We build assembly machines that press and join parts, and each one moves a level slide of about 300 kg. We want a servo motor ball screw actuator, delivered as one unit, to drive that slide from our own cabinet drive.

1. Quantity: 300 a year. This is a premium product. Force and long service matter more than price.
2. Force on the slide: 6.5 kN root mean square over the cycle and 20.7 kN peak, pushing or pulling.
3. Stroke at least 200 mm, top speed 530 mm/s. Lasting force and top speed coincide for a quarter of the time.
4. Mounting: a 20 mm steel plate with a 148 H7 bore, a 140 mm square seat and four M8 threads on a 170 mm circle.
5. Slide connection: a socket of 23 mm bore, 15 mm deep, with an M12 screw and an 8 mm key. The slide's guides take side loads, and the key may take torque.
6. Room: parts that do not travel may reach 120 mm ahead of the mounting face. Everything, moving parts included, must stay within 750 mm behind it. Only electrical sockets may leave the 140 mm square, up to 120 mm above the axis.
7. Mass at most 25 kg, so that two fitters can change a unit.
8. Supply: 400 V three-phase servo drive. Position must be known within one turn at power-up; our machine has a home switch and end buffers.
9. Air up to 40 °C with dust and oil mist, no hosing. No fan and no coolant.
10. Regreasing from above, with the unit in place.
11. The slide need not be held when power is off.
12. The maker should have a general precision shop (sawing, sheet work, milling, turning, grinding, welding, finishing), with suppliers of castings, forgings, extrusions, mouldings, circuit boards, bearings and motor parts.

**Design reasoning**

## Where the force and the room pull apart

The slide needs 20.7 kN either way, but fixed parts may reach only 120 mm ahead of the mounting face. All but the sockets must also stay inside a 140 mm square. When it pushes, the reaction pulls the flange off the plate: 20,700 / 4 = 5.2 kN per M8, or 141 MPa on 36.6 mm². The slide is level, so no brake is needed.

| Choice | Option | Result at the brief's limits |
|---|---|---|
| Layout | Turning screw ahead of the plate | 200 stroke + 77 nut = 277 mm ahead; limit 120 |
| | Motor above the screw, with belt | 50 bearing radius + 112 motor = 162 mm above the axis; limit 70 |
| | **Hollow rotor turns the nut, screw travels through** | 103 mm ahead, all on one axis |
| Lead | 5 mm | 6,360 rpm for 530 mm/s |
| | **8 mm** | 3,975 rpm, 9.9 N m |
| | 10 mm | 12.2 N m; about 1.4 kg more motor, half or more of the mass in hand |

Torque is F × lead / (2π × 0.9), plus 0.7 N m of drag. At 8 mm that gives 9.9 N m lasting and 30 N m peak. I rate the motor at 10 and 30 N m and 4,000 rpm, which is 533 mm/s.

## A screw that travels but does not turn

The screw is 28 × 8 and 765 mm long. It moves 120 mm out and 100 mm in from the position drawn.

- **Fully out:** the tail still passes 7 mm beyond the rear guide bush.
- **Fully in:** the tip stands 21 mm ahead of the nut, 15 of them in the slide's socket, which leaves 6 mm; the tail reaches 641 mm behind the face.
- **Buckling:** 241 mm is free at full reach. On a 24.1 mm root, even as a free-ended column, π²EI / (4L²) is about 148 kN.
- **Torque:** the slide's key takes 29.3 N m.

The shaft's 31 mm bore clears the screw by 1.5 mm all round.

## Thrust that bypasses the motor

Force runs from the nut through a coupling ring and the shaft into two 7211 angular-contact bearings, then into the front block. The bearings sit back to back just behind the mounting face, so the stator and body carry none of it.

At 20.7 kN the tension per screw is:
- one M12, slide to screw tip: 20.7 kN, 246 MPa, the highest in the path;
- six M6, nut to ring: 3.45 kN, 172 MPa;
- eight M5, ring to shaft: 2.6 kN, 182 MPa;
- eight M5, bearing retainer to block: the same.

Grade, preload and fatigue of these screws are still to be worked out. Pushing loads the block's own shoulder; pulling loads the retainer. The rear 61908 bearing floats against a wave spring, so the shaft can grow with heat. Its 62 mm outside passes the 63 mm stator bore, and the motor comes apart without pulling the stator.

Behind the 140 mm flange the block is eight-sided. Its cut corners leave 3.9 mm beside the M8 heads.

## Ten newton-metres in still air

The stator is 96 mm outside and 148 mm long, round a 61.6 mm rotor with a 0.7 mm gap. Lasting torque asks for 10 / (2π × 0.0308² × 0.148) = 11 kPa of shear in the gap, modest enough for natural cooling.

At lasting duty the estimated losses are 120 W copper, 40 iron, 70 drag and 100 screw. With 5.5 W/K through case and plate, 330 / 5.5 = 60 K, so the case reaches 100 °C in 40 °C air. That temperature governs the seals and the board inside; the winding's insulation has to stand about 130 °C.

The body has 24 grooves, 2.5 mm deep. They add about 95 mm to a perimeter of about 430 mm. It is shrunk onto the stator with 0.16 mm of interference. Heating takes about 96 × 11×10⁻⁶ × 95 = 0.10 mm of that before the thermistor trips.

The magnet sleeve is bonded to the shaft, because pressing or heating would endanger the magnets. Peak torque puts only 0.06 MPa on the bond.

## Feedback, seals and grease

A frameless resolver fits round the shaft, rated for 155 °C against about 100 °C. It is absolute within one turn. The board behind it stores motor data and the resolver's angle to the winding, so nobody aligns it by hand; the memory chip isn't in the model yet.

One 50 × 65 lip seal rubs on the nut's nose. O-rings close the body and encoder cover. A greased gap seal, 0.4 mm per side, parts the resolver from the screw's open passage.

A plug 38 mm ahead of the mounting face opens onto the nut's grease nipple. Its flat starts 26.5 mm ahead, clear of the 20 mm plate.

## What each piece is made from

At 300 a year only the long, constant body section earns a die. The other metal pieces need turned or milled seats anyway, so they start as bar or tube.

| Piece | Material | Process |
|---|---|---|
| Front block, rear plate | aluminium 6061-T6 | sawn, turned, milled, painted |
| Motor body | aluminium 6063-T6 | extruded, bored, painted |
| Front housing, front cap | aluminium 6061-T6 | turned, drilled or milled |
| Encoder cover, end cap | aluminium 6061-T6 | turned, milled; painted, anodised |
| Hollow shaft, coupling ring | 42CrMo4 | turned, drilled, ground |
| Bearing retainer | 42CrMo4 | turned, counterbored |
| Balance ring | C45 | turned |
| Grease plug | brass C360 | turned, slotted, nickel plated |
| Guide bush | phenolic laminate | turned |
| Socket base | aluminium 6061-T6 | milled, painted |
| Gaskets | silicone | laser-cut |
| Encoder board | FR4 | etched, populated |

Ball screw and nut, stator, magnet rotor, bearings, resolver, seals and sockets are bought.

## Leads that never flex

The power socket faces the rear. Its leads drop through a grommet to the front winding head, and the earth lead has its own screw on bare metal. Ten clipped cores join the feedback socket to the board, and six join the board to the resolver. No cable crosses a moving joint.

## Building from the thrust bearings outward

1. Shrink the body onto the stator at 160 °C.
2. Bond the magnet sleeve to the shaft, press on the balance ring and balance to G2.5. Fit bearings, resolver rotor and lock nut.
3. Put the rotor into the block from the front and screw down the retainer.
4. Guide the body over the magnets on a fixture. Fit the rear plate and tighten four tie rods to 3 N m.
5. Fit resolver stator, board, encoder cover and feedback socket. Plug its leads into the board, then fit the end cap and the power socket.
6. Bolt on the coupling ring, then the nut with its screw. Check that the nose runs true within 0.05 mm.
7. Fit front housing and cap, and grease the nut.

In service the nut needs about 2 g of grease every 500 km, an interval to be confirmed.

## Verdicts and weak spots

| Need | Verdict |
|---|---|
| 300 a year, premium | process suits the volume; not costed; long service not shown, life to be worked out from ratings and cycle |
| 6.5 / 20.7 kN | not shown: 6.57 / 20.71 kN if the screw reaches 90% efficiency and drag stays at 0.7 N m; nut preload and rotor acceleration to be added to the sum, nut and bearing ratings to be confirmed, duty to be tested |
| 200 mm, 530 mm/s | stroke met, 220 mm; motor gives 533 mm/s, but the nut's maker has to confirm 4,000 rpm |
| Plate and slide connections | met: 148 j6 pilot, 170 circle; 23 × 15 tip, M12, 8 mm keyway |
| 120 mm ahead, 750 behind | met: 103 and 641 mm |
| 140 square, sockets 120 above axis | met; on top of the block a foil label would stand 0.15 mm outside the square, so it sits on the motor body's free side, (140 - 112) / 2 = 14 mm inside; sockets 106.3 mm, without mating plugs |
| 25 kg | estimate 22 to 23 kg; to be weighed |
| 400 V, position within one turn | met; homes after power-up |
| 40 °C, no fan | safe touch missed: estimate 100 °C case without a guard; to be tested with one |
| Dust and oil mist | not met yet: the screw's passage is open at the rear and needs a tube; to be tested with it |
| Greasing in place | met, once the motor has turned the nipple under the plug |
| No holding without power | met; no brake fitted |

- The case is too hot to touch at full duty and needs a fixed, perforated guard before release, carried by the machine because the block already fills the 140 mm square. The buyer has to agree room for it outside the square; its distance from the case and its open area are still to be worked out. The guard will hold back some heat, so the case temperature must be tested with it in place. The model doesn't have this guard, nor one for the nut's turning nose, 20 mm of which stands out of the cap; the machine must fence that off.
- The screw has no stop collars and can run off its nut, so the machine's switches and buffers are essential. An emergency stop from top speed takes an estimated 18 mm, to be tested. Inward, only 6 mm is left before the slide meets the nut, so that switch must trip at least 12 mm before the end, which leaves 208 mm of stroke. Outward, the tail would slip 11 mm into the 36 mm bush, which still guides it. The switches' exact places are to be worked out with the buyer.
- The screw drives backward under load, so an upright slide would need its own brake.
- The screw's passage is open at the rear; only the loose guide bush and the nut's wipers guard the balls there. It needs a closed tube over the tail, not yet drawn; 750 - 641 = 109 mm is free behind.
- In the screw tip, 1.5 mm of steel remains between keyway and M12 thread; its strength at peak load has to be calculated before release.

design.py (build123d, millimetres) builds the pieces and their assembly, and ends with product, the parts list, where each made piece names the folder of its shop programs. Its other words: bodies: what moves as one, the first standing still; joins: how the copies of a body hold; joints: a tree, each at 0 in the pose drawn; flexible: thin and springy; couples: gears, screws, belts and cables; cables: drawn only; order: each copy with the way it comes from, and how far; show: about six seconds of the product at work; stands: false if it is held, hung or bolted down; mounted: what a wall, door or bench holds; comes_out: pulls right out; part_of: the larger machine; yearly: how many are made in a year; spec: the ratings, loads, sizes and flows of such a product; drives: what moves each axis; tools: tool points with their payload; unit: two parts of one bought reducer or screw; tolerances: datums, sizes and fits that matter, by piece. Part 1 of 3:

FILE: design.py
"""Hollow-shaft servo motor with a driven ball nut: the rotor turns the nut, and the screw travels through the motor."""

import math

from build123d import *


# Round pieces are built about their own Z, front to rear. A station (_AT) is a distance behind the mounting face.

# Fits, on diameter
SPIGOT_PLAY, NUT_PLAY, BEARING_PLAY, BOND_PLAY = 0.04, 0.01, 0.02, 0.04
BEARING_GRIP, NOSE_GRIP, BALANCE_GRIP, RESOLVER_GRIP = 0.01, 0.03, 0.05, 0.02
SHRINK = 0.16  # the body loses 0.1 of it by the time the thermistor trips
EDGE, LEAD_IN = 0.5, 1

# ISO metric threads: pitch, clearance hole and counterbore; ISO 4762 heads
PITCH = {2.5: 0.45, 3: 0.5, 4: 0.7, 5: 0.8, 6: 1, 12: 1.75, 16: 1.5}
TAP_DRILL = {2.5: 2.05, 3: 2.5, 4: 3.3, 5: 4.2, 6: 5, 12: 10.2, 16: 14.5}
CLEAR = {2.5: 2.9, 3: 3.4, 4: 4.5, 5: 5.5, 6: 6.6, 8: 9}
COUNTERBORE = {2.5: 5, 4: 8, 5: 10}
HEAD = {2.5: (4.5, 2), 3: (5.5, 2.5), 4: (7, 3), 5: (8.5, 4), 6: (10, 5)}
DOWEL_D, DOWEL_L, DOWEL_IN = 4, 12, 7
CORD, GROOVE_W, GROOVE_DEEP, GROOVE_FROM = 2, 2.8, 1.55, 1.6  # O-ring glands

# Front block
FLANGE, FLANGE_T, FLANGE_CORNER = 140, 22, 7
AXIS_HEIGHT = FLANGE / 2
BLOCK_L, BLOCK_FLAT = 74, 71
PILOT_D, PILOT_H, PILOT_J6 = 148, 3, [-0.011, 0.014]  # j6, as motor flanges have it in IEC 60072-1
MOUNT_PCD, MOUNT_SCREW = 170, 8
RECESS_D = 126
REGISTER_D, REGISTER_L = 97, 7
BLOCK_THROAT, THROAT_L, BLOCK_HOLLOW = 66, 12, 86  # the throat is a gap seal round the shaft's collar

# Thrust bearings 7211 B, sealed, back to back, with lock nut and retainer
THRUST_BORE, THRUST_D, THRUST_W, THRUST_BALL, THRUST_BALLS = 55, 100, 21, 14.3, 15
THRUST_AT = 12
THRUST_END = THRUST_AT + 2 * THRUST_W
SHOULDER_D, SHOULDER_L, CLAMP_GAP = 90, 3, 1.5  # the narrowest pair still stands 0.5 proud of its seat
LOCK_NUT_D, LOCK_NUT_W, LOCK_PITCH = 75, 11, 2
RETAINER_D, RETAINER_T, RETAINER_PCD, RETAINER_SCREWS, RETAINER_SINK = 125.7, 10, 111, 8, 5.4

# Lip seal on the nut's nose, DIN 3760 form AS
SEAL_W, FRONT_SEAL_D, SEAL_RING_D, SEAL_RING_W = 8, 65, 58, 1.5
SEAL_WALL = 4

# Motor body and rear plate
BODY, BODY_L, BODY_FLAT, NOTCH_R, BODY_EDGE_R = 112, 233, 75, 11, 1
FLUTES, FLUTE_FIRST, FLUTE_STEP, FLUTE_W, FLUTE_DEEP = 3, 23.5, 5, 2.4, 2.5
BODY_BORE, TIE_HOLE, DOWEL_HOLE = 93, 6, 4.6
TIE_U, TIE_V, TIE_L, TIE_IN = 47, 30, 262, 11
TIE_NUT_AF, TIE_NUT_HEX, TIE_NUT_DOME, TIE_NUT_H, TIE_NUT_THREAD = 8, 4, 7.6, 10, 6
TIE_SPOTS = [(TIE_U, TIE_V), (-TIE_V, TIE_U), (-TIE_U, -TIE_V), (TIE_V, -TIE_U)]
DOWEL_SPOT = (-TIE_V, -TIE_U)
PLATE_AT, PLATE_T = BLOCK_L + BODY_L, 13
PLATE_HUB_D, PLATE_HUB_L, PLATE_BORE, PLATE_WEB = 76, 15, 52, 3

# Floating bearing 61908-2RZ, which passes through the stator's bore, and its wave spring
REAR_BORE, REAR_D, REAR_W, REAR_BALL, REAR_BALLS, REAR_EDGE = 40, 62, 12, 6.35, 14, 0.6
REAR_AT, SPRING_ROOM, SPRING_T, SPRING_BORE, WAVES = 293, 2, 0.8, 54, 4

# Stator and rotor, 24 slots and 8 poles
STATOR_D, STATOR_BORE, STACK_AT, STACK_L, SLOTS = 96, 63, 126, 148, 24
SLOT_MOUTH, SLOT_IN, SLOT_OUT, TOOTH_W, LINER = 2, 33, 42, 4.2, 0.15
WINDING_D, WINDING_BORE, FRONT_HEAD_L, REAR_HEAD_L = 87, 66, 16, 15
SLEEVE_BORE, SLEEVE_D, MAGNET_T, BAND_T, POLES, MAGNET_ROWS, MAGNET_ARC, MAGNET_L = 46, 54, 3.5, 0.3, 8, 3, 38, 48
THERMISTOR_D, THERMISTOR_L, THERMISTOR_ANGLE = 3, 10, 60

# Ratings in N m and rpm, as for any servo motor: TORQUE is the root mean square over the cycle, RPM the top speed. The bearings and the lip seal take the drag.
# Both come together for a quarter of the time (a mean of 1000 rpm): copper 120 W, iron 40, drag 70 and screw 100.
# The case and a steel machine plate shed 5.5 W/K, so in air of 40 C the case reaches 100 C and the class F winding 130 C.
TORQUE, PEAK_TORQUE, DRAG, EFFICIENCY, RPM, CASE_CELSIUS = 10, 30, 0.7, 0.9, 4000, 100

# Hollow shaft, balance ring and coupling ring
SHAFT_AT, TAIL_END, SHAFT_END, SHAFT_BORE = -11, 330, 371.5, 31
SHAFT_NOSE_D, SHAFT_NOSE_L, THREAD_RELIEF, RELIEF_R = 52, 8, 4, 1
COLLAR_D, COLLAR_END, MIDDLE_D, BALANCE_BORE, TAIL_D, NECK_D = 65, 70, 52, 45, 38, 35
KEYWAY_AT, KEYWAY_W, KEYWAY_DEEP = 312, 4, 1.2
BALANCE_D, BALANCE_L, BALANCE_STEP = 60, 14, 4
COUPLING_PCD, COUPLING_SCREWS, COUPLING_WEB, COUPLING_LIP = 41, 8, 8, 6

# Ball screw 28 x 8 and its flanged nut
SCREW_D, LEAD, SCREW_AT, SCREW_L, TIP_D, TIP_L, GROOVE_AT = 28, 8, -224, 765, 23, 15, -202.5
BALL_D, BALL_PCD, TRACK_R = 4.762, 29, 2.45
TIP_THREAD, TIP_THREAD_L = 12, 24
TIP_KEY_W, TIP_KEY_DEEP, TIP_KEY_L = 8, 4, 14  # DIN 6885-1 for a key 8 x 7, on the underside
NUT_AT, NOSE_D, WIPER_D, WIPER_W = -103, 50, 38, 5
PORT_AT, PORT_ANGLE, PORT_SCREW, PORT_DEEP = -91, 190, 5, 5.2
NUT_FLANGE_AT, NUT_FLANGE_D, NUT_FLANGE_T, NUT_PILOT_L, NUT_BORE, NUT_PCD, NUT_SCREWS = -44, 80, 12, 6, 30, 66, 6
CIRCUITS, LOADED_BALLS, BALL_STEP, RETURN_R, INSERT_L, INSERT_W, INSERT_R = 5, 15, 20.4, 16.5, 19, 12, 21
COUPLING_AT = NUT_FLANGE_AT + NUT_FLANGE_T
GREASE_AT = NUT_FLANGE_AT + NUT_FLANGE_T / 2
STROKE_OUT, STROKE_IN = 120, 100

# Front housing, cap and plug
HOUSING_D, HOUSING_L, RIM_T, RIM_PCD = 123, 50, 6, 137
RIM_D = PILOT_D - 0.3  # passes freely through the machine's bore, ahead of the pilot
HOUSING_AT = -PILOT_H - HOUSING_L
HOUSING_BORE, HOUSING_HOLLOW, HOUSING_WALL_L, SPIGOT_L = 94, 112, 28, 4
CAP_D, CAP_T, CAP_PCD, CAP_STEP_D, CAP_STEP_L, CAP_NOSE_D, CAP_L = 113, 8, 105, 85, 16, 73, 30
CAP_AT = HOUSING_AT - CAP_L
CAP_THROAT, CAP_HOLLOW, CAP_MOUTH = 54, 72, 84
PLUG_D, PLUG_HEAD, PLUG_SLOT, PLUG_SLOT_W, PLUG_SLOT_DEEP = 17, 4, 13, 2.2, 2
PLUG_THREAD, PLUG_L, PLUG_WASHER_D, PLUG_WASHER_T = 12, 9, 16, 1.5
SPOT_D, SPOT_R, PLUG_SINK_D = 23, 60.3, 18
PLUG_SEAT_R = SPOT_R - PLUG_HEAD - PLUG_WASHER_T

# Encoder cover, end cap and guide bush
COVER_AT, COVER_D, COVER_L = PLATE_AT + PLATE_T, 96, 32
COVER_BORE, COVER_SPIGOT_L, COVER_PCD, COVER_SINK = 78, 6, 86, 8
END_AT, END_D, END_T, END_HUB_D, END_L = COVER_AT + COVER_L, 98, 18, 52, 62
END_HOLLOW, END_WALL, NECK_ROOM, BUSH_D, BUSH_BORE, BUSH_L = 70, 12, 1.5, 36, 28.4, 36
GAP_SEAL_D, GREASE_GROOVES, GREASE_GROOVE_D, GREASE_GROOVE_W = NECK_D + 0.8, 3, 39, 2
BUSH_SCREW_FROM_END, BUSH_SCREW_SINK = 5, 3

# Frameless resolver and the board behind it
RESOLVER_D, RESOLVER_L, RESOLVER_FLANGE_D, RESOLVER_FLANGE_T, RESOLVER_ROTOR_D, RESOLVER_GAP, RESOLVER_HUB_D = 62, 17, 76, 2, 49, 0.4, 46
RESOLVER_END = COVER_AT + COVER_SPIGOT_L + RESOLVER_FLANGE_T
RESOLVER_CORES, RESOLVER_LEAD_R, RESOLVER_LEAD_ANGLE = 6, 28, 310
SPACER_L, SPACER_STUD, SPACER_R, SPACER_ANGLES = 10, 8, 34, (105, 230, 345)
BOARD_AT, BOARD_D, BOARD_BORE, BOARD_T, BOARD_HOLE = RESOLVER_END + SPACER_L, 76, 40, 1.6, 3.2
BOARD_NOTCH_R, BOARD_NOTCH_AT = 9, 38
HEADER_R, HEADER_ANGLE, RESOLVER_HEADER_ANGLE, HEADER_ENDS, HEADER_W, HEADER_H, PLUG_H, LATCH_H = 29, 180, 270, 5.2, 4.9, 5, 6.3, 0.5
CLIP_T, CLIP_W, CLIP_BORE, CLIP_REACH = 1, 6, 4, 7

# Feedback socket
FEEDBACK_ANGLE, FEEDBACK_Z, FEEDBACK_FLAT_R, FEEDBACK_D, FEEDBACK_L = 50, 17.5, 46, 21, 9.5
BASE, BASE_T, BASE_H, BASE_HOLES, BASE_R = 26, 3.5, 8, 19.8, 3
FEEDBACK_THREAD, FEEDBACK_STUD, FEEDBACK_HOLE = 16, 7, 14
CORES, CORE_PITCH, BUNDLE_R, PIN_R = 10, 1.25, 1.5, 4

# Power socket, from its front edge and its underside
SOCKET_AT, SOCKET_W, SOCKET_FOOT, SOCKET_L, SOCKET_H, SOCKET_KNEE = 76, 41, 40, 56, 49.5, 11
SPLIT_ANGLE, SPLIT_LOW, HOOD_T, HOOD_W, HOOD_BEVEL, HOOD_SCREW_X, HOOD_SCREW_Y, SOCKET_R = 40, 6, 3.5, 26, 10, 20, 17, 6
BARREL_D, BARREL_Z, BARREL_END, BAYONET_D, BAYONET_COLLAR, BAYONET_L, BAYONET_ARC = 36.5, 30, 83, 38, 11, 9, 130
SOCKET_FLOOR, SOCKET_WALL, SOCKET_ROOM, INSERT_D, INSERT_T, CONTACT_R = 4.2, 4, 28, 31, 12, 8.5
LEAD_HOLE, LEAD_HOLE_X, LEAD_OPENING = 12, 25, 15
GROMMET_BORE, GROMMET_L, GROMMET_RIM_D, GROMMET_RIM_T = 9.6, 8, 14, 1.2
SOCKET_SCREWS = [(x, y) for x in (8.5, 31.5) for y in (-9.5, 9.5)]
EARTH_SPOT, EARTH_OPENING, LUG_T, LUG_REACH, LUG_H, EARTH_WASHER_T = (9, 0), 10, 0.8, 6.7, 9, 0.5
GASKET_T, GASKET_FITTED = 1, 0.8

# Blank foil labels
FOIL, SIDE_LABEL, BODY_LABEL, BODY_LABEL_AT, BODY_LABEL_UP = 0.15, (15, 36), (56, 30), 111, 5  # both on the body, as the block fills the square


def contour(*corners):
    """A turned contour through (diameter, z) corners. A third figure breaks the corner: a chamfer if positive, a radius if negative.
    Gives (diameter, z, radius of the arc that ends there); the radius is positive if the arc turns left in the r-z plane."""
    nodes = []
    for k, (d, z, *size) in enumerate(corners):
        if not size:
            nodes.append((d, z, 0))
            continue
        here = Vector(d / 2, z)
        back, on = ((Vector(corners[k + i][0] / 2, corners[k + i][1]) - here).normalized() * abs(size[0]) for i in (-1, 1))
        arc = 0 if size[0] > 0 else math.copysign(size[0], on.cross(back).Z)
        nodes += [(2 * (here + back).X, (here + back).Y, 0), (2 * (here + on).X, (here + on).Y, arc)]
    return nodes


def wall(outside, inside):
    """Outer and inner contour of a turned piece, each front to rear; the ends may be broken like any corner."""
    outer = contour((0, outside[0][1]), *outside, (0, outside[-1][1]))[1:-1]
    inner = contour((1000, inside[0][1]), *inside, (1000, inside[-1][1]))[1:-1]
    return outer, inner


def half_section(outer, inner):
    """The section to revolve about Z."""
    with BuildSketch(Plane.XZ, mode=Mode.PRIVATE) as section:
        with BuildLine():
            for nodes in (outer, inner):
                for (d0, z0, _), (d1, z1, arc) in zip(nodes, nodes[1:]):
                    if arc:
                        RadiusArc((d0 / 2, z0), (d1 / 2, z1), -arc)
                    else:
                        Line((d0 / 2, z0), (d1 / 2, z1))
            for end in (0, -1):
                Line((outer[end][0] / 2, outer[end][1]), (inner[end][0] / 2, inner[end][1]))
        make_face()
    return section.sketch


def gland(d, z):
    """The corners of an O-ring groove that begins at z on a spigot."""
    floor = round(d) - 2 * GROOVE_DEEP
    return [(d, z), (floor, z), (floor, z + GROOVE_W), (d, z + GROOVE_W)]


def polar(r, angle):
    return r * math.cos(math.radians(angle)), r * math.sin(math.radians(angle))


def bolt_circle(pcd, count, start=0):
    return [polar(pcd / 2, start + 360 * k / count) for k in range(count)]


def facing(z, way):
    """A work plane at z with the piece's own X and Y, for holes from the front (-1) or from the rear (1)."""
    return lambda spots: [Location((x, y, z), (0 if way > 0 else 180, 0, 0)) for x, y in spots]


def radial(r, angle, z):
    """A place on a round piece, its Z pointing outward and its X along the piece."""
    return Location(Plane((*polar(r, angle), z), x_dir=(0, 0, 1), z_dir=(*polar(1, angle), 0)))


def drill_depth(size, depth):
    """Blind holes are drilled three pitches deeper than their thread."""
    return depth + 3 * PITCH[size]


def tapped(places, size, depth):
    with Locations(*places):
        for d, deep in ((size, depth), (TAP_DRILL[size], drill_depth(size, depth))):
            Cylinder(d / 2, deep, align=(Align.CENTER, Align.CENTER, Align.MAX), mode=Mode.SUBTRACT)


def bored(places, d, depth):
    with Locations(*places):
        Cylinder(d / 2, depth, align=(Align.CENTER, Align.CENTER, Align.MAX), mode=Mode.SUBTRACT)


def cut_square(across, flat):
    """The corners of a square with its corners cut off, so that each side is flat wide."""
    a, b = across / 2, flat / 2
    return [(a, -b), (a, b), (b, a), (-b, a), (-a, b), (-a, -b), (-b, -a), (b, -a)]


def body_outline(flutes):
    """The square with hollow corners, as (x, y, corner radius), with or without its cooling flutes."""
    a, b = BODY / 2, BODY_FLAT / 2
    middles = sorted(way * (FLUTE_FIRST + k * FLUTE_STEP) for way in (-1, 1) for k in range(FLUTES)) if flutes else []
    side = [(a, -b, BODY_EDGE_R)]
    for y in middles:
        side += [(a, y - FLUTE_W / 2, 0.4), (a - FLUTE_DEEP, y - FLUTE_W / 2, 0.8), (a - FLUTE_DEEP, y + FLUTE_W / 2, 0.8), (a, y + FLUTE_W / 2, 0.4)]
    side += [(a, b, BODY_EDGE_R), (b, b, NOTCH_R)]
    return [(c * x - s * y, s * x + c * y, r) for c, s in ((1, 0), (0, 1), (-1, 0), (0, -1)) for x, y, r in side]


def rounded_outline(corners):
    with BuildSketch(mode=Mode.PRIVATE) as outline:
        Polygon(*[c[:2] for c in corners], align=None)
        for radius in sorted({c[2] for c in corners}):
            spots = [Vector(c[:2]) for c in corners if c[2] == radius]
            fillet([v for v in outline.vertices() if any((Vector(v) - s).length < 1e-6 for s in spots)], radius)
    return outline.sketch


MOUNT_SPOTS = bolt_circle(MOUNT_PCD, 4, 45)
RIM_SPOTS = bolt_circle(RIM_PCD, 4, 45)
CAP_SPOTS = bolt_circle(CAP_PCD, 4, 45)
RETAINER_SPOTS = bolt_circle(RETAINER_PCD, RETAINER_SCREWS, 22.5)
COUPLING_SPOTS = bolt_circle(COUPLING_PCD, COUPLING_SCREWS)
COUPLING_DOWEL = polar(COUPLING_PCD / 2, 180 / COUPLING_SCREWS)
NUT_SPOTS = bolt_circle(NUT_PCD, NUT_SCREWS)
COVER_SPOTS = bolt_circle(COVER_PCD, 4)
JACK_SPOTS = bolt_circle(COVER_PCD, 2, 135)
SPACER_SPOTS = [polar(SPACER_R, angle) for angle in SPACER_ANGLES]
BASE_SPOTS = [(x * BASE_HOLES / 2, y * BASE_HOLES / 2) for x, y in ((1, 1), (-1, 1), (-1, -1), (1, -1))]
BOARD_NOTCHES = (FEEDBACK_ANGLE, RESOLVER_LEAD_ANGLE)
THREAD_DEPTH = {"rim": 12, "retainer": 13, "tie": 13, "cap": 10, "coupling": 10, "nut": 15, "cover": 10, "spacer": 7.5, "base": 5.3}
REGISTER, COVER_SPIGOT = REGISTER_D - SPIGOT_PLAY, COVER_BORE - SPIGOT_PLAY
RECESS_FLOOR, THROAT_AT = THRUST_AT + CLAMP_GAP, THRUST_END + SHOULDER_L
OVER_CORNERS = 200

BLOCK_WALL = wall(
    [(PILOT_D, -PILOT_H, EDGE), (PILOT_D, 0), (OVER_CORNERS, 0), (OVER_CORNERS, BLOCK_L), (REGISTER, BLOCK_L),
     *gland(REGISTER, BLOCK_L + GROOVE_FROM), (REGISTER, BLOCK_L + REGISTER_L, LEAD_IN)],
    [(RECESS_D, -PILOT_H, EDGE), (RECESS_D, RECESS_FLOOR), (THRUST_D + BEARING_PLAY, RECESS_FLOOR, LEAD_IN), (THRUST_D + BEARING_PLAY, THRUST_END),
     (SHOULDER_D, THRUST_END), (SHOULDER_D, THROAT_AT), (BLOCK_THROAT, THROAT_AT, LEAD_IN), (BLOCK_THROAT, THROAT_AT + THROAT_L),
     (BLOCK_HOLLOW, THROAT_AT + THROAT_L), (BLOCK_HOLLOW, BLOCK_L + REGISTER_L, EDGE)])


def make_front_block():
    """Mounting flange and thrust bearing housing; the origin is on the mounting face."""
    with BuildPart() as block:
        with BuildSketch(Plane.XY.offset(-PILOT_H)):
            Polygon(*cut_square(FLANGE, FLANGE - 2 * FLANGE_CORNER), align=None)
        extrude(amount=PILOT_H + FLANGE_T)
        with BuildSketch(Plane.XY.offset(FLANGE_T)):
            Polygon(*cut_square(FLANGE, BLOCK_FLAT), align=None)
        extrude(amount=BLOCK_L + REGISTER_L - FLANGE_T)
        revolve(half_section(*BLOCK_WALL), Axis.Z, mode=Mode.INTERSECT)
        bored(facing(0, -1)(MOUNT_SPOTS), CLEAR[MOUNT_SCREW], FLANGE_T)
        tapped(facing(-PILOT_H, -1)(RIM_SPOTS), 6, THREAD_DEPTH["rim"])
        tapped(facing(RECESS_FLOOR, -1)(RETAINER_SPOTS), 5, THREAD_DEPTH["retainer"])
        tapped(facing(BLOCK_L, 1)(TIE_SPOTS), 5, THREAD_DEPTH["tie"])
        bored(facing(BLOCK_L, 1)([DOWEL_SPOT]), DOWEL_D, DOWEL_IN)
    return block.part


STACK_FROM, STACK_TO = STACK_AT - BLOCK_L, STACK_AT + STACK_L - BLOCK_L
BODY_WALL = wall(
    [(OVER_CORNERS, 0), (OVER_CORNERS, BODY_L)],
    [(REGISTER_D, 0, LEAD_IN), (REGISTER_D, STACK_FROM - 2), (STATOR_D - SHRINK, STACK_FROM), (STATOR_D - SHRINK, STACK_TO), (BODY_BORE, STACK_TO),
     (BODY_BORE, BODY_L - REGISTER_L - 1), (REGISTER_D, BODY_L - REGISTER_L - 1), (REGISTER_D, BODY_L, LEAD_IN)])


def on_body_top(spots):
    """Places on the body's top face for spots of the power socket."""
    return [Location((y, BODY / 2, SOCKET_AT - BLOCK_L + x), (-90, 0, 0)) for x, y in spots]


def make_motor_body():
    """Fluted extrusion, bored for the stator and shrunk onto it."""
    with BuildPart() as body:
        extrude(rounded_outline(body_outline(flutes=True)), amount=BODY_L)
        revolve(half_section(*BODY_WALL), Axis.Z, mode=Mode.INTERSECT)
        bored(facing(0, -1)(TIE_SPOTS), TIE_HOLE, BODY_L)
        bored(facing(0, -1)([DOWEL_SPOT]), DOWEL_HOLE, BODY_L)
        bored(on_body_top([(LEAD_HOLE_X, 0)]), LEAD_HOLE, BODY / 4)
        tapped(on_body_top([*SOCKET_SCREWS, EARTH_SPOT]), 4, BODY / 4)
    return body.part


SPRING_SEAT = REAR_AT + REAR_W + SPRING_ROOM - PLATE_AT
PLATE_WALL = wall(
    [(PLATE_HUB_D, -PLATE_HUB_L, EDGE), (PLATE_HUB_D, -REGISTER_L), (REGISTER, -REGISTER_L, LEAD_IN), *gland(REGISTER, -GROOVE_FROM - GROOVE_W), (REGISTER, 0),
     (OVER_CORNERS, 0), (OVER_CORNERS, PLATE_T), (COVER_SPIGOT, PLATE_T), *gland(COVER_SPIGOT, PLATE_T + GROOVE_FROM), (COVER_SPIGOT, PLATE_T + COVER_SPIGOT_L, EDGE)],
    [(REAR_D + BEARING_PLAY, -PLATE_HUB_L, LEAD_IN), (REAR_D + BEARING_PLAY, SPRING_SEAT), (PLATE_BORE, SPRING_SEAT, EDGE), (PLATE_BORE, SPRING_SEAT + PLATE_WEB),
     (RESOLVER_D + BEARING_PLAY, SPRING_SEAT + PLATE_WEB), (RESOLVER_D + BEARING_PLAY, PLATE_T + COVER_SPIGOT_L, EDGE)])


def make_rear_plate():
    """Carries the floating bearing and the resolver's stator; the origin is on the face that meets the body."""
    with BuildPart() as plate:
        extrude(rounded_outline(body_outline(flutes=False)), amount=2 * PLATE_T, both=True)
        revolve(half_section(*PLATE_WALL), Axis.Z, mode=Mode.INTERSECT)
        bored(facing(PLATE_T, 1)(TIE_SPOTS), CLEAR[5], PLATE_T)
        tapped(facing(PLATE_T, 1)(COVER_SPOTS), 4, THREAD_DEPTH["cover"])
        tapped(facing(PLATE_T + COVER_SPIGOT_L, 1)(SPACER_SPOTS), 3, THREAD_DEPTH["spacer"])
        bored(facing(0, -1)([DOWEL_SPOT]), DOWEL_D, DOWEL_IN)
    return plate.part


HOUSING_WALL = wall(
    [(HOUSING_D, 0, LEAD_IN), (HOUSING_D, HOUSING_L - RIM_T, -1.5), (RIM_D, HOUSING_L - RIM_T, EDGE), (RIM_D, HOUSING_L, EDGE),
     (RECESS_D - SPIGOT_PLAY, HOUSING_L), (RECESS_D - SPIGOT_PLAY, HOUSING_L + SPIGOT_L, EDGE)],
    [(HOUSING_BORE, 0, EDGE), (HOUSING_BORE, HOUSING_WALL_L), (HOUSING_HOLLOW, HOUSING_WALL_L), (HOUSING_HOLLOW, HOUSING_L + SPIGOT_L, EDGE)])
PLUG_Z = GREASE_AT - HOUSING_AT


def make_front_housing():
    """Encloses the turning nut; its rim is cut back to the flange's square."""
    with BuildPart() as housing:
        revolve(half_section(*HOUSING_WALL), Axis.Z)
        Box(FLANGE, FLANGE, 4 * HOUSING_L, mode=Mode.INTERSECT)
        bored(facing(HOUSING_L, 1)(RIM_SPOTS), CLEAR[6], RIM_T)
        tapped(facing(0, -1)(CAP_SPOTS), 4, THREAD_DEPTH["cap"])
        top = [radial(HOUSING_D / 2, 90, PLUG_Z)]
        bored(top, SPOT_D, HOUSING_D / 2 - SPOT_R)
        bored(top, PLUG_SINK_D, HOUSING_D / 2 - PLUG_SEAT_R)
        tapped(top, PLUG_THREAD, HOUSING_D / 4)
    return housing.part


CAP_WALL = wall(
    [(CAP_NOSE_D, 0, EDGE), (CAP_NOSE_D, CAP_L - CAP_T - CAP_STEP_L), (CAP_STEP_D, CAP_L - CAP_T - CAP_STEP_L, LEAD_IN), (CAP_STEP_D, CAP_L - CAP_T, -1),
     (CAP_D, CAP_L - CAP_T, EDGE), (CAP_D, CAP_L, EDGE), (HOUSING_BORE - SPIGOT_PLAY, CAP_L), (HOUSING_BORE - SPIGOT_PLAY, CAP_L + SPIGOT_L, EDGE)],
    [(FRONT_SEAL_D, 0, EDGE), (FRONT_SEAL_D, SEAL_W), (CAP_THROAT, SEAL_W), (CAP_THROAT, SEAL_W + SEAL_WALL), (CAP_HOLLOW, SEAL_W + SEAL_WALL),
     (CAP_HOLLOW, CAP_L - SPIGOT_L), (CAP_MOUTH, CAP_L - SPIGOT_L), (CAP_MOUTH, CAP_L + SPIGOT_L, EDGE)])


def make_front_cap():
    """Stepped cap that carries the lip seal on the nut's nose."""
    with BuildPart() as cap:
        revolve(half_section(*CAP_WALL), Axis.Z)
        bored(facing(CAP_L, 1)(CAP_SPOTS), CLEAR[4], CAP_T)
    return cap.part


PLUG_RELIEF_D, PLUG_RELIEF_W = 9.4, 3
PLUG_WALL = (contour((0, -PLUG_L), (PLUG_THREAD, -PLUG_L, 1.2), (PLUG_THREAD, -PLUG_RELIEF_W), (PLUG_RELIEF_D, -PLUG_RELIEF_W), (PLUG_RELIEF_D, 0),
                     (PLUG_D, 0), (PLUG_D, PLUG_HEAD, EDGE), (0, PLUG_HEAD))[1:-1], contour((0, -PLUG_L), (0, PLUG_HEAD)))


def make_grease_plug():
    """Cross-slotted M12 plug over the nut's grease nipple; the origin is under the head."""
    with BuildPart() as plug:
        revolve(half_section(*PLUG_WALL), Axis.Z)
        with BuildSketch(Plane.XY.offset(PLUG_HEAD)):
            for angle in (0, 90):
                SlotOverall(PLUG_SLOT, PLUG_SLOT_W, rotation=angle)
        extrude(amount=-PLUG_SLOT_DEEP, mode=Mode.SUBTRACT)
    return plug.part


NOSE_SEAT, THRUST_SEAT, SLEEVE_SEAT = SHAFT_NOSE_D + NOSE_GRIP, THRUST_BORE + BEARING_GRIP, SLEEVE_BORE - BOND_PLAY
BALANCE_SEAT, REAR_SEAT, TAIL_SEAT = BALANCE_BORE + BALANCE_GRIP, REAR_BORE + BEARING_GRIP, TAIL_D + RESOLVER_GRIP
RELIEF_END, STACK_END, REAR_END = THRUST_AT + 1.5, STACK_AT + STACK_L, REAR_AT + REAR_W


def shaft_wall(stock):
    """The shaft's contours, with that much left on the diameters that are ground, and half of it on the nose's face and the thrust shoulder."""
    nose, thrust, sleeve, balance, rear, tail = (d + stock for d in (NOSE_SEAT, THRUST_SEAT, SLEEVE_SEAT, BALANCE_SEAT, REAR_SEAT, TAIL_SEAT))
    side = stock / 2
    outside = [
        (nose, SHAFT_AT - side, EDGE + stock), (nose, SHAFT_AT + SHAFT_NOSE_L + side), (THRUST_BORE, SHAFT_AT + SHAFT_NOSE_L + 1.5), (THRUST_BORE, RELIEF_END - THREAD_RELIEF),
        (SHAFT_NOSE_D, RELIEF_END - THREAD_RELIEF, -RELIEF_R), (SHAFT_NOSE_D, RELIEF_END, -RELIEF_R), (thrust, RELIEF_END, EDGE + side), (thrust, THRUST_END - side, -0.8),
        (COLLAR_D, THRUST_END - side, EDGE + side), (COLLAR_D, COLLAR_END, LEAD_IN), (MIDDLE_D, COLLAR_END, -2), (MIDDLE_D, STACK_AT, EDGE), (sleeve, STACK_AT, -0.8),
        (sleeve, STACK_END - 2 - stock), (balance, STACK_END - 1 - stock), (balance, REAR_AT, EDGE + side), (rear, REAR_AT, -EDGE),
        (rear, REAR_END - 1.5 - 1.5 * side), (tail, REAR_END - 1.5 * side), (tail, TAIL_END, EDGE + side), (NECK_D, TAIL_END, -EDGE), (NECK_D, SHAFT_END, EDGE)]
    inside = [(SHAFT_BORE, SHAFT_AT - side, LEAD_IN + side), (SHAFT_BORE, SHAFT_END, EDGE)]
    return wall(*[[(d, at - SHAFT_AT, *edge) for d, at, *edge in corners] for corners in (outside, inside)])


SHAFT_WALL = shaft_wall(0)


def keyway(floor_r, angle, width, closed_end, open_end):
    """The floor of a keyway that is round at one end and runs out past the other."""
    with BuildSketch(Plane(radial(floor_r, angle, open_end)), mode=Mode.PRIVATE) as floor:
        SlotOverall(2 * abs(open_end - closed_end), width)
    return floor.sketch


def make_hollow_shaft():
    """The rotor's shaft, with an M55 x 2 thread for the lock nut and a keyway for the resolver; its neck leads the screw past the board into the end cap's gap seal"""
    with BuildPart() as shaft:
        revolve(half_section(*SHAFT_WALL), Axis.Z)
        tapped(facing(0, -1)(COUPLING_SPOTS), 5, THREAD_DEPTH["coupling"])
        bored(facing(0, -1)([COUPLING_DOWEL]), DOWEL_D, DOWEL_IN)
        extrude(keyway(TAIL_D / 2 - KEYWAY_DEEP, 90, KEYWAY_W, KEYWAY_AT - SHAFT_AT, TAIL_END - SHAFT_AT), amount=2 * KEYWAY_DEEP, mode=Mode.SUBTRACT)
    return shaft.part


BALANCE_WALL = wall(
    [(MIDDLE_D, 0, EDGE), (MIDDLE_D, BALANCE_STEP, -EDGE), (BALANCE_D, BALANCE_STEP, EDGE), (BALANCE_D, BALANCE_L, EDGE)],
    [(BALANCE_BORE, 0, LEAD_IN), (BALANCE_BORE, BALANCE_L, EDGE)])


def make_balance_ring():
    """Shuts the rotor's sleeve in, and stands off its magnets; it and the shaft's collar are drilled as each rotor's balance asks"""
    with BuildPart() as ring:
        revolve(half_section(*BALANCE_WALL), Axis.Z)
    return ring.part


WEB_TO = SHAFT_AT - COUPLING_AT
WEB_FROM, COUPLING_L = WEB_TO - COUPLING_WEB, WEB_TO + COUPLING_LIP
COUPLING_DOWEL_HOLE, COUPLING_DOWEL_DEEP = 4.1, DOWEL_L - DOWEL_IN + 1


def coupling_wall(stock):
    """The ring's contours, with that much left in both registers, and half of it on both seating faces."""
    register, side = SHAFT_NOSE_D - stock, stock / 2
    return wall([(NUT_FLANGE_D, -side, EDGE + side), (NUT_FLANGE_D, COUPLING_L, LEAD_IN)],
                [(register, -side, EDGE + stock), (register, WEB_FROM), (SHAFT_BORE, WEB_FROM), (SHAFT_BORE, WEB_TO + side), (register, WEB_TO + side), (register, COUPLING_L, EDGE + side)])


def make_coupling_ring():
    """Sits tight on the shaft's nose, centres the nut and carries its thrust and torque"""
    with BuildPart() as ring:
        revolve(half_section(*coupling_wall(0)), Axis.Z)
        bored(facing(WEB_FROM, -1)(COUPLING_SPOTS), CLEAR[5], COUPLING_WEB)
        bored(facing(WEB_TO, 1)([COUPLING_DOWEL]), COUPLING_DOWEL_HOLE, COUPLING_DOWEL_DEEP)  # blind, so that the dowel cannot walk out
        tapped(facing(0, -1)(NUT_SPOTS), 6, THREAD_DEPTH["nut"])
    return ring.part


RETAINER_WALL = wall([(RETAINER_D, 0, EDGE), (RETAINER_D, RETAINER_T, EDGE)], [(SHOULDER_D, 0, EDGE), (SHOULDER_D, RETAINER_T, EDGE)])


def make_bearing_retainer():
    """Clamps the outer rings of the thrust bearings"""
    with BuildPart() as retainer:
        revolve(half_section(*RETAINER_WALL), Axis.Z)
        bored(facing(0, -1)(RETAINER_SPOTS), CLEAR[5], RETAINER_T)
        bored(facing(0, -1)(RETAINER_SPOTS), COUNTERBORE[5], RETAINER_SINK)
    return retainer.part


COVER_WALL = wall([(COVER_D, 0, EDGE), (COVER_D, COVER_L, EDGE)], [(COVER_BORE, 0, LEAD_IN), (COVER_BORE, COVER_L, LEAD_IN)])
COVER_HOLES = bolt_circle(COVER_PCD, 4, 90 - FEEDBACK_ANGLE)


def make_encoder_cover():
    """A ring round the resolver and its board, with a flat for the feedback socket toward +Y."""
    with BuildPart() as cover:
        revolve(half_section(*COVER_WALL), Axis.Z)
        split(bisect_by=Plane.XZ.offset(-FEEDBACK_FLAT_R), keep=Keep.TOP)
        bored(facing(0, -1)(COVER_HOLES), CLEAR[4], COVER_L)
        flat = radial(FEEDBACK_FLAT_R, 90, FEEDBACK_Z)
        bored([flat], FEEDBACK_HOLE, COVER_D / 4)
        tapped([flat * Pos(*spot) for spot in BASE_SPOTS], 2.5, THREAD_DEPTH["base"])
    return cover.part


END_WALL_AT, NECK_ROOM_TO = END_T - END_WALL, SHAFT_END + NECK_ROOM - END_AT
GREASE_GROOVE_ZS = [END_WALL_AT + (2 * k + 1) * GREASE_GROOVE_W for k in range(GREASE_GROOVES)]
END_CAP_WALL = wall(
    [(COVER_SPIGOT, -COVER_SPIGOT_L, EDGE), *gland(COVER_SPIGOT, -GROOVE_FROM - GROOVE_W), (COVER_SPIGOT, 0), (END_D, 0, EDGE), (END_D, END_T, LEAD_IN),
     (END_HUB_D, END_T, -2), (END_HUB_D, END_L, LEAD_IN)],
    [(END_HOLLOW, -COVER_SPIGOT_L, EDGE), (END_HOLLOW, END_WALL_AT), (GAP_SEAL_D, END_WALL_AT, EDGE),
     *[corner for z in GREASE_GROOVE_ZS for corner in ((GAP_SEAL_D, z), (GREASE_GROOVE_D, z), (GREASE_GROOVE_D, z + GREASE_GROOVE_W), (GAP_SEAL_D, z + GREASE_GROOVE_W))],
     (GAP_SEAL_D, NECK_ROOM_TO), (SHAFT_BORE, NECK_ROOM_TO), (SHAFT_BORE, END_L - BUSH_L), (BUSH_D, END_L - BUSH_L), (BUSH_D, END_L, EDGE)])
BUSH_SCREW = radial(END_HUB_D / 2 - BUSH_SCREW_SINK, 180, END_L - BUSH_SCREW_FROM_END)


def make_end_cap():
    """Closes the resolver's room with a greased gap seal round the shaft's neck; its hub holds the guide bush. The origin is on the face that meets the cover."""
    with BuildPart() as cap:
        revolve(half_section(*END_CAP_WALL), Axis.Z)
        bored(facing(END_T, 1)(COVER_SPOTS), CLEAR[4], END_T)
        bored(facing(END_T, 1)(COVER_SPOTS), COUNTERBORE[4], COVER_SINK)
        bored(facing(END_T, 1)(JACK_SPOTS), CLEAR[4], COVER_SINK)  # two of its screws jack the cap off its O-ring here
        tapped(facing(END_T, 1)(JACK_SPOTS), 4, END_T)
        bored([BUSH_SCREW * Pos(0, 0, BUSH_SCREW_SINK)], COUNTERBORE[2.5], BUSH_SCREW_SINK)
        tapped([BUSH_SCREW], 2.5, END_HUB_D / 4)
    return cap.part


BUSH_SEAT, BUSH_GROOVE_D, BUSH_GROOVE_W = BUSH_D - 0.1, 33, 3
BUSH_GROOVE_Z = BUSH_L - BUSH_SCREW_FROM_END - BUSH_GROOVE_W / 2
BUSH_WALL = wall(
    [(BUSH_SEAT, 0, LEAD_IN), (BUSH_SEAT, BUSH_GROOVE_Z), (BUSH_GROOVE_D, BUSH_GROOVE_Z), (BUSH_GROOVE_D, BUSH_GROOVE_Z + BUSH_GROOVE_W),
     (BUSH_SEAT, BUSH_GROOVE_Z + BUSH_GROOVE_W), (BUSH_SEAT, BUSH_L, EDGE)],
    [(BUSH_BORE, 0, LEAD_IN), (BUSH_BORE, BUSH_L, EDGE)])


def make_guide_bush():
    """Steadies and wipes the screw's tail; a screw whose head seats in the end cap stands in its groove, 0.5 off the floor"""
    with BuildPart() as bush:
        revolve(half_section(*BUSH_WALL), Axis.Z)
    return bush.part


def make_encoder_board():
    """Ring-shaped board, notched for the feedback lead and the resolver's"""
    with BuildPart() as board:
        with BuildSketch():
            Circle(BOARD_D / 2)
            Circle(BOARD_BORE / 2, mode=Mode.SUBTRACT)
            with Locations(*[polar(BOARD_NOTCH_AT, angle) for angle in BOARD_NOTCHES]):
                Circle(BOARD_NOTCH_R, mode=Mode.SUBTRACT)
            with Locations(*SPACER_SPOTS):
                Circle(BOARD_HOLE / 2, mode=Mode.SUBTRACT)
        extrude(amount=BOARD_T)
    return board.part


def make_socket_base():
    """Flange and neck under the feedback socket, tapped M16 x 1.5."""
    with BuildPart() as base:
        with BuildSketch():
            RectangleRounded(BASE, BASE, BASE_R)
        extrude(amount=BASE_T)
        with BuildSketch():
            Circle(FEEDBACK_D / 2)
        extrude(amount=BASE_H)
        bored(facing(BASE_T, 1)(BASE_SPOTS), CLEAR[2.5], BASE_T)
        bored(facing(BASE_H, 1)([(0, 0)]), FEEDBACK_THREAD, BASE_H)
    return base.part


def make_base_gasket():
    """Flat gasket under the socket base"""
    with BuildPart() as gasket:
        with BuildSketch():
            RectangleRounded(BASE, BASE, BASE_R)
            Circle(FEEDBACK_HOLE / 2, mode=Mode.SUBTRACT)
            with Locations(*BASE_SPOTS):
                Circle(CLEAR[2.5] / 2, mode=Mode.SUBTRACT)
        extrude(amount=GASKET_T)
    return gasket.part


def keyhole():
    """Leaves room for the grommet, and lets the earth lug lie on the body's own metal"""
    with BuildSketch(mode=Mode.PRIVATE) as opening:
        with Locations(((EARTH_SPOT[0] + LEAD_HOLE_X) / 2, 0)):
            SlotCenterToCenter(LEAD_HOLE_X - EARTH_SPOT[0], EARTH_OPENING)
        with Locations((LEAD_HOLE_X, 0)):
            Circle(LEAD_OPENING / 2)
    return opening.sketch


def make_socket_gasket():
    """Flat gasket under the power socket"""
    with BuildPart() as gasket:
        with BuildSketch():
            with Locations((SOCKET_FOOT / 2, 0)):
                RectangleRounded(SOCKET_FOOT, SOCKET_W, SOCKET_R)
            with Locations(*SOCKET_SCREWS):
                Circle(CLEAR[4] / 2, mode=Mode.SUBTRACT)
        extrude(amount=GASKET_T)
        extrude(keyhole(), amount=GASKET_T, mode=Mode.SUBTRACT)
    return gasket.part


# Bought pieces

def one_turn(section):
    """A section in the XZ plane, swept through one right-handed turn of the screw's lead."""
    with BuildPart(mode=Mode.PRIVATE) as turn:
        sweep(section, Edge.make_helix(LEAD, LEAD, BALL_PCD / 2), is_frenet=True)
    return turn.part


def turns(origin, first, last):
    """Places of the groove's turns between two stations, in a piece whose origin is at another."""
    return [(0, 0, GROOVE_AT + LEAD * k - origin) for k in range(math.floor((first - GROOVE_AT) / LEAD), math.ceil((last - GROOVE_AT) / LEAD))]


def make_ball_screw():
    """Rolled screw, right-handed; the machine's slide is bolted to its tip, and takes its torque by a key."""
    r, flank = BALL_PCD / 2, polar(TRACK_R, 120)
    with BuildSketch(Plane.XZ) as groove:
        with BuildLine():
            ThreePointArc((r + flank[0], -flank[1]), (r - TRACK_R, 0), (r + flank[0], flank[1]))
            Polyline((r + flank[0], flank[1]), (r, 0.4 * LEAD), (r, -0.4 * LEAD), (r + flank[0], -flank[1]))
        make_face()
    with BuildPart() as screw:
        outer = contour((0, 0), (TIP_D, 0, EDGE), (TIP_D, TIP_L), (SCREW_D, TIP_L + 2), (SCREW_D, SCREW_L - 2), (TIP_D, SCREW_L), (0, SCREW_L))[1:-1]
        revolve(half_section(outer, contour((0, 0), (0, SCREW_L))), Axis.Z)
        with Locations(*turns(SCREW_AT, SCREW_AT + TIP_L - LEAD / 4, SCREW_AT + SCREW_L + LEAD / 2)):
            add(one_turn(groove.sketch), mode=Mode.SUBTRACT)
        tapped(facing(0, -1)([(0, 0)]), TIP_THREAD, TIP_THREAD_L)
        extrude(keyway(TIP_D / 2 - TIP_KEY_DEEP, 270, TIP_KEY_W, TIP_KEY_L, 0), amount=TIP_KEY_DEEP, mode=Mode.SUBTRACT)
    return screw.part


NUT_L, NUT_PILOT = COUPLING_AT + NUT_PILOT_L - NUT_AT, SHAFT_NOSE_D - NUT_PLAY
PORT = radial(NOSE_D / 2, PORT_ANGLE, PORT_AT - NUT_AT)
RETURN_ANGLE = 180 + (LOADED_BALLS - 1) * BALL_STEP / 2
RETURN_STEP = (360 - RETURN_ANGLE) / 2


def ball_path():
    """Ball centres of one circuit: a loaded turn, then three balls that cross back over the screw's crest"""
    loaded = [(*polar(BALL_PCD / 2, k * BALL_STEP), LEAD * k * BALL_STEP / 360) for k in range(LOADED_BALLS)]
    back = [(RETURN_ANGLE + k * RETURN_STEP, LEAD * (0.5 + k / 3)) for k in (-1, 0, 1)]
    return loaded + [(*polar(RETURN_R, angle), LEAD * angle / 360 - slip) for angle, slip in back]


def circuit_places():
    """The circuits lie evenly round the nut, so that it stays balanced"""
    first = turns(NUT_AT, NUT_AT + 2.5 * LEAD, 0)[0][2]
    return [Location((0, 0, first + k * LEAD * (1 + 1 / CIRCUITS)), (0, 0, 360 * k / CIRCUITS)) for k in range(CIRCUITS)]


def insert_seat():
    with BuildPart(mode=Mode.PRIVATE) as seat:
        with BuildSketch(Plane(radial(INSERT_R, RETURN_ANGLE, ball_path()[-2][2]))):
            SlotOverall(INSERT_L, INSERT_W, rotation=90)
        extrude(amount=-INSERT_R / 2)
    return seat.part


def make_ball_nut():
    """Flanged nut; its body is the nose that stands out of the front cap, with a second grease port that a set screw shuts."""
    flange, back = NUT_FLANGE_AT - NUT_AT, COUPLING_AT - NUT_AT
    with BuildSketch(Plane.XZ) as track:
        with Locations((BALL_PCD / 2, 0)):
            Circle(TRACK_R)
    with BuildPart() as nut:
        revolve(half_section(*wall(
            [(NOSE_D, 0, LEAD_IN), (NOSE_D, flange), (NUT_FLANGE_D, flange, EDGE), (NUT_FLANGE_D, back, EDGE), (NUT_PILOT, back), (NUT_PILOT, NUT_L, EDGE)],
            [(WIPER_D, 0), (WIPER_D, WIPER_W + 1), (NUT_BORE, WIPER_W + 1), (NUT_BORE, NUT_L - WIPER_W), (WIPER_D, NUT_L - WIPER_W), (WIPER_D, NUT_L)])), Axis.Z)
        with Locations(*turns(NUT_AT, NUT_AT, NUT_AT + NUT_L)):
            add(one_turn(track.sketch), mode=Mode.SUBTRACT)
        with Locations(*circuit_places()):
            add(insert_seat(), mode=Mode.SUBTRACT)
        bored(facing(back, 1)(NUT_SPOTS), CLEAR[6], NUT_FLANGE_T)
        port = [radial(NUT_FLANGE_D / 2, 90, GREASE_AT - NUT_AT)]
        bored(port, 6, 8)
        bored(port, 3, NUT_FLANGE_D / 2)
        bored([PORT], PORT_SCREW, PORT_DEEP)
        bored([PORT], 2, NOSE_D / 2)
    return nut.part


def make_return_insert():
    """Lifts the balls over the crest and back one turn"""
    path = ball_path()
    way = [*path[LOADED_BALLS - 2:], *path[:2]]
    with BuildPart() as insert:
        add(insert_seat())
        Cylinder(NUT_BORE / 2, 4 * INSERT_L, mode=Mode.SUBTRACT)
        with BuildLine() as channel:
            Spline(*way)
        with BuildSketch(Plane(channel.line @ 0, z_dir=channel.line % 0)):
            Circle(TRACK_R + 0.1)
        sweep(path=channel.line, mode=Mode.SUBTRACT)
    return insert.part


def make_ball():
    with BuildPart() as ball:
        Sphere(BALL_D / 2)
    return ball.part


def make_ring(d, bore, length, edge=0):
    """A plain ring on z = 0."""
    ends = [(d, z, edge) if edge else (d, z) for z in (0, length)]
    with BuildPart() as ring:
        revolve(half_section(*wall(ends, [(bore, 0), (bore, length)])), Axis.Z)
    return ring.part


def make_grease_nipple():
    """Funnel nipple DIN 3405, M6"""
    with BuildPart() as nipple:
        with BuildSketch():
            RegularPolygon(3.5, 6, major_radius=False)
        extrude(amount=3)
        Cylinder(3, 6, align=(Align.CENTER, Align.CENTER, Align.MAX))
        with Locations((0, 0, 3)):
            CounterSinkHole(1, 2.5)
    return nipple.part


def make_bearing_inner(bore, d, width, ball, edge, angular, balls):
    """Inner ring with its balls and cage; an angular-contact ring has one low shoulder"""
    pcd = (bore + d) / 2
    high, low = pcd - 0.55 * ball, pcd - (0.9 if angular else 0.55) * ball
    with BuildPart() as ring:
        revolve(half_section(*wall([(high, 0), (high, width / 2), *([(low, width / 2)] if angular else []), (low, width)], [(bore, 0, edge), (bore, width, edge)])), Axis.Z)
        with Locations((0, 0, width / 2)):
            Torus(pcd / 2, ball / 2 - 0.15, mode=Mode.SUBTRACT)
            with PolarLocations(pcd / 2, balls):
                Sphere(ball / 2, rotation=(0, 90, 0))
            Torus(pcd / 2, ball / 8)
    return ring.part


def make_bearing_outer(bore, d, width, ball, edge, angular):
    """Outer ring with its two seals, which clear the inner ring; the back of an angular-contact ring is at z = width"""
    pcd = (bore + d) / 2
    high, low = pcd + 0.55 * ball, pcd + (0.9 if angular else 0.55) * ball
    with BuildPart() as ring:
        revolve(half_section(*wall([(d, 0, edge), (d, width, edge)], [(low, 0), *([(low, width / 2)] if angular else []), (high, width / 2), (high, width)])), Axis.Z)
        with Locations((0, 0, width / 2)):
            Torus(pcd / 2, ball / 2 + 0.03, mode=Mode.SUBTRACT)
        for z, outer, inner in ((0.6, low, 2 * pcd - high), (width - 1, high, 2 * pcd - low)):
            with Locations((0, 0, z)):
                add(make_ring(outer + 1, inner + 0.6, 0.4))
    return ring.part

def make_lock_nut():
    """Slotted lock nut KM11, M55 x 2"""
    with BuildPart() as nut:
        revolve(half_section(*wall([(LOCK_NUT_D, 0, EDGE), (LOCK_NUT_D, LOCK_NUT_W - 3), (COLLAR_D + 2, LOCK_NUT_W)], [(THRUST_BORE, 0, EDGE), (THRUST_BORE, LOCK_NUT_W, EDGE)])), Axis.Z)
        with PolarLocations(LOCK_NUT_D / 2, 4):
            Box(6, 7, 3 * LOCK_NUT_W, mode=Mode.SUBTRACT)
    return nut.part


def make_wave_spring():
    """Lies between the floating bearing's outer ring and the plate, as fitted"""
    def rim(d, lift):
        rise = (SPRING_ROOM - SPRING_T) / 2
        return Edge.make_spline([Vector(*polar(d / 2, a), lift + rise * (1 + math.cos(math.radians(WAVES * a)))) for a in range(0, 360, 9)], periodic=True)

    rims = [rim(SPRING_BORE, 0), rim(REAR_D - 1, 0), rim(REAR_D - 1, SPRING_T), rim(SPRING_BORE, SPRING_T)]
    with BuildPart() as spring:
        add(Solid(Shell([Face.make_surface_from_curves(a, b) for a, b in zip(rims, rims[1:] + rims[:1])])).fix())
    return spring.part


def make_lip_seal(bore, d, width):
    """Rotary shaft seal; its closed side, with a moulded ring and the dust lip, is at z = 0."""
    with BuildPart() as seal:
        revolve(half_section(contour((d, 0), (d, width)), contour(
            (bore + 0.2, 0), (bore + 0.2, 0.5), (bore + 2.5, 1.5), (bore + 2.5, width - 4), (bore, width - 2.4), (bore, width - 2), (bore + 1.5, width - 1), (bore + 5, width - 1),
            (bore + 5, 2), (d - 3, 2), (d - 3, width))), Axis.Z)
        add(make_ring(SEAL_RING_D + SEAL_RING_W, SEAL_RING_D - SEAL_RING_W, 0.4), mode=Mode.SUBTRACT)
    return seal.part


def make_o_ring(bore):
    with BuildPart() as ring:
        Torus((bore + CORD) / 2, CORD / 2)
    return ring.part


def slot_outline(inset):
    """A stator slot between parallel teeth."""
    half = [(r, r * math.tan(math.pi / SLOTS) - TOOTH_W / 2 - inset) for r in (SLOT_IN + inset, SLOT_OUT - inset)]
    return [(x, -y) for x, y in half] + half[::-1]


def make_stator_stack():
    """Pack of 0.5 mm laminations"""
    with BuildPart() as stack:
        revolve(half_section(*wall([(STATOR_D, 0, EDGE), (STATOR_D, STACK_L, EDGE)], [(STATOR_BORE, 0), (STATOR_BORE, STACK_L)])), Axis.Z)
        with BuildSketch():
            with PolarLocations(0, SLOTS, 180 / SLOTS):
                Polygon(*slot_outline(0), align=None)
            with PolarLocations(STATOR_BORE / 2 + 1, SLOTS, 180 / SLOTS):
                Rectangle(3, SLOT_MOUTH)
        extrude(amount=STACK_L, mode=Mode.SUBTRACT)
    return stack.part


def make_stator_winding():
    """Copper in the slots, and the two winding heads"""
    with BuildPart() as winding:
        with BuildSketch():
            with PolarLocations(0, SLOTS, 180 / SLOTS):
                Polygon(*slot_outline(LINER), align=None)
        extrude(amount=STACK_L)
        for a, b in ((-FRONT_HEAD_L, 0), (STACK_L, STACK_L + REAR_HEAD_L)):
            free = lambda d, z: (d, z) if z in (0, STACK_L) else (d, z, -4)
            revolve(half_section(*wall([free(WINDING_D, a), free(WINDING_D, b)], [free(WINDING_BORE, a), free(WINDING_BORE, b)])), Axis.Z)
        bored([THERMISTOR_PLACE], THERMISTOR_D, THERMISTOR_L)
    return winding.part


THERMISTOR_PLACE = Location((*polar((WINDING_D + WINDING_BORE) / 4, THERMISTOR_ANGLE), -FRONT_HEAD_L), (180, 0, 0))


def make_pin(d, length, edge):
    """A round pin on z = 0."""
    with BuildPart() as pin:
        Cylinder(d / 2, length, align=(Align.CENTER, Align.CENTER, Align.MIN))
        chamfer(pin.edges().filter_by(GeomType.CIRCLE), edge)
    return pin.part


def make_rotor_sleeve():
    """The magnets' steel yoke"""
    with BuildPart() as sleeve:
        revolve(half_section(*wall([(SLEEVE_D, 0), (SLEEVE_D, STACK_L)], [(SLEEVE_BORE, 0, LEAD_IN), (SLEEVE_BORE, STACK_L, LEAD_IN)])), Axis.Z)
    return sleeve.part


def make_rotor_magnet():
    """One segment of a pole"""
    with BuildPart() as magnet:
        revolve(half_section(*wall([(SLEEVE_D + 2 * MAGNET_T, 0), (SLEEVE_D + 2 * MAGNET_T, MAGNET_L)], [(SLEEVE_D, 0), (SLEEVE_D, MAGNET_L)])), Axis.Z, MAGNET_ARC)
    return magnet.part


def make_resolver_stator():
    """Potted in a steel shell, which is its pilot; the origin is on the rear face of its flange"""
    bore = RESOLVER_ROTOR_D + 2 * RESOLVER_GAP
    with BuildPart() as stator:
        revolve(half_section(*wall(
            [(RESOLVER_D, -RESOLVER_L, EDGE), (RESOLVER_D, -RESOLVER_FLANGE_T), (RESOLVER_FLANGE_D, -RESOLVER_FLANGE_T), (RESOLVER_FLANGE_D, 0, 0.3)],
            [(bore, -RESOLVER_L, EDGE), (bore, 0, EDGE)])), Axis.Z)
        bored(facing(0, 1)(SPACER_SPOTS), CLEAR[3], RESOLVER_FLANGE_T)
    return stator.part


def make_resolver_rotor():
    """Its steel hub stops on the rear bearing's inner ring, and has a key formed in its bore"""
    length = RESOLVER_END - REAR_END
    key_from = KEYWAY_AT + KEYWAY_W - REAR_END
    with BuildPart() as rotor:
        revolve(half_section(*wall(
            [(RESOLVER_HUB_D, 0, 0.3), (RESOLVER_HUB_D, length - RESOLVER_L), (RESOLVER_ROTOR_D, length - RESOLVER_L, EDGE), (RESOLVER_ROTOR_D, length, EDGE)],
            [(TAIL_D, 0, EDGE), (TAIL_D, length)])), Axis.Z)
        with BuildSketch(Plane.XY.offset(key_from)):
            with Locations((0, TAIL_D / 2)):
                Rectangle(KEYWAY_W - 0.1, 2 * (KEYWAY_DEEP - 0.2))
        extrude(amount=length - key_from)
    return rotor.part


def make_cap_screw(size, length):
    """ISO 4762; the origin is under the head."""
    head, key = HEAD[size]
    with BuildPart() as screw:
        outer = contour((0, -length), (size, -length, 0.1 * size), (size, 0), (head, 0), (head, size, 0.1 * size), (0, size))[1:-1]
        revolve(half_section(outer, contour((0, -length), (0, size))), Axis.Z)
        with BuildSketch(Plane.XY.offset(size)):
            RegularPolygon(key / 2, 6, major_radius=False)
        extrude(amount=-0.55 * size, mode=Mode.SUBTRACT)
    return screw.part


def make_set_screw(size, length):
    """ISO 4026; the origin is on its top face."""
    with BuildPart() as screw:
        Cylinder(size / 2, length, align=(Align.CENTER, Align.CENTER, Align.MAX))
        chamfer(screw.edges().sort_by(Axis.Z)[0], 0.12 * size)
        with BuildSketch():
            RegularPolygon(size / 4, 6, major_radius=False)
        extrude(amount=-size / 2, mode=Mode.SUBTRACT)
    return screw.part


def make_tie_rod():
    """Threaded rod M5; the origin is on its rear end"""
    with BuildPart() as rod:
        Cylinder(2.5, TIE_L, align=(Align.CENTER, Align.CENTER, Align.MAX))
        chamfer(rod.edges().filter_by(GeomType.CIRCLE), EDGE)
    return rod.part


def make_tie_nut():
    """Dome nut DIN 1587, M5."""
    with BuildPart() as nut:
        with BuildSketch():
            RegularPolygon(TIE_NUT_AF / 2, 6, major_radius=False)
        extrude(amount=TIE_NUT_HEX)
        Cylinder(TIE_NUT_DOME / 2, TIE_NUT_H, align=(Align.CENTER, Align.CENTER, Align.MIN))
        fillet(nut.edges().sort_by(Axis.Z)[-1], TIE_NUT_DOME / 2 - 0.25)
        bored(facing(0, -1)([(0, 0)]), 5, TIE_NUT_THREAD)
    return nut.part


def make_board_spacer():
    """Hexagon spacer, M3 male and female; it clamps the resolver's flange and carries the board"""
    with BuildPart() as spacer:
        with BuildSketch():
            RegularPolygon(2.75, 6, major_radius=False)
        extrude(amount=SPACER_L)
        Cylinder(1.5, SPACER_STUD, align=(Align.CENTER, Align.CENTER, Align.MAX))
        bored(facing(SPACER_L, 1)([(0, 0)]), 3, 7)
    return spacer.part


def header_length(ways):
    return (ways / 2 - 1) * CORE_PITCH + HEADER_ENDS


def make_board_header(ways):
    """Two rows, top entry"""
    with BuildPart() as header:
        Box(HEADER_W, header_length(ways), HEADER_H, align=(Align.CENTER, Align.CENTER, Align.MIN))
        with Locations((0, 0, 1)):
            add(make_lead_plug(ways), mode=Mode.SUBTRACT)
        with Locations((HEADER_W / 2, 0, 2.6)):
            Box(2 * LATCH_H, 2.2, 1.6, mode=Mode.SUBTRACT)
    return header.part
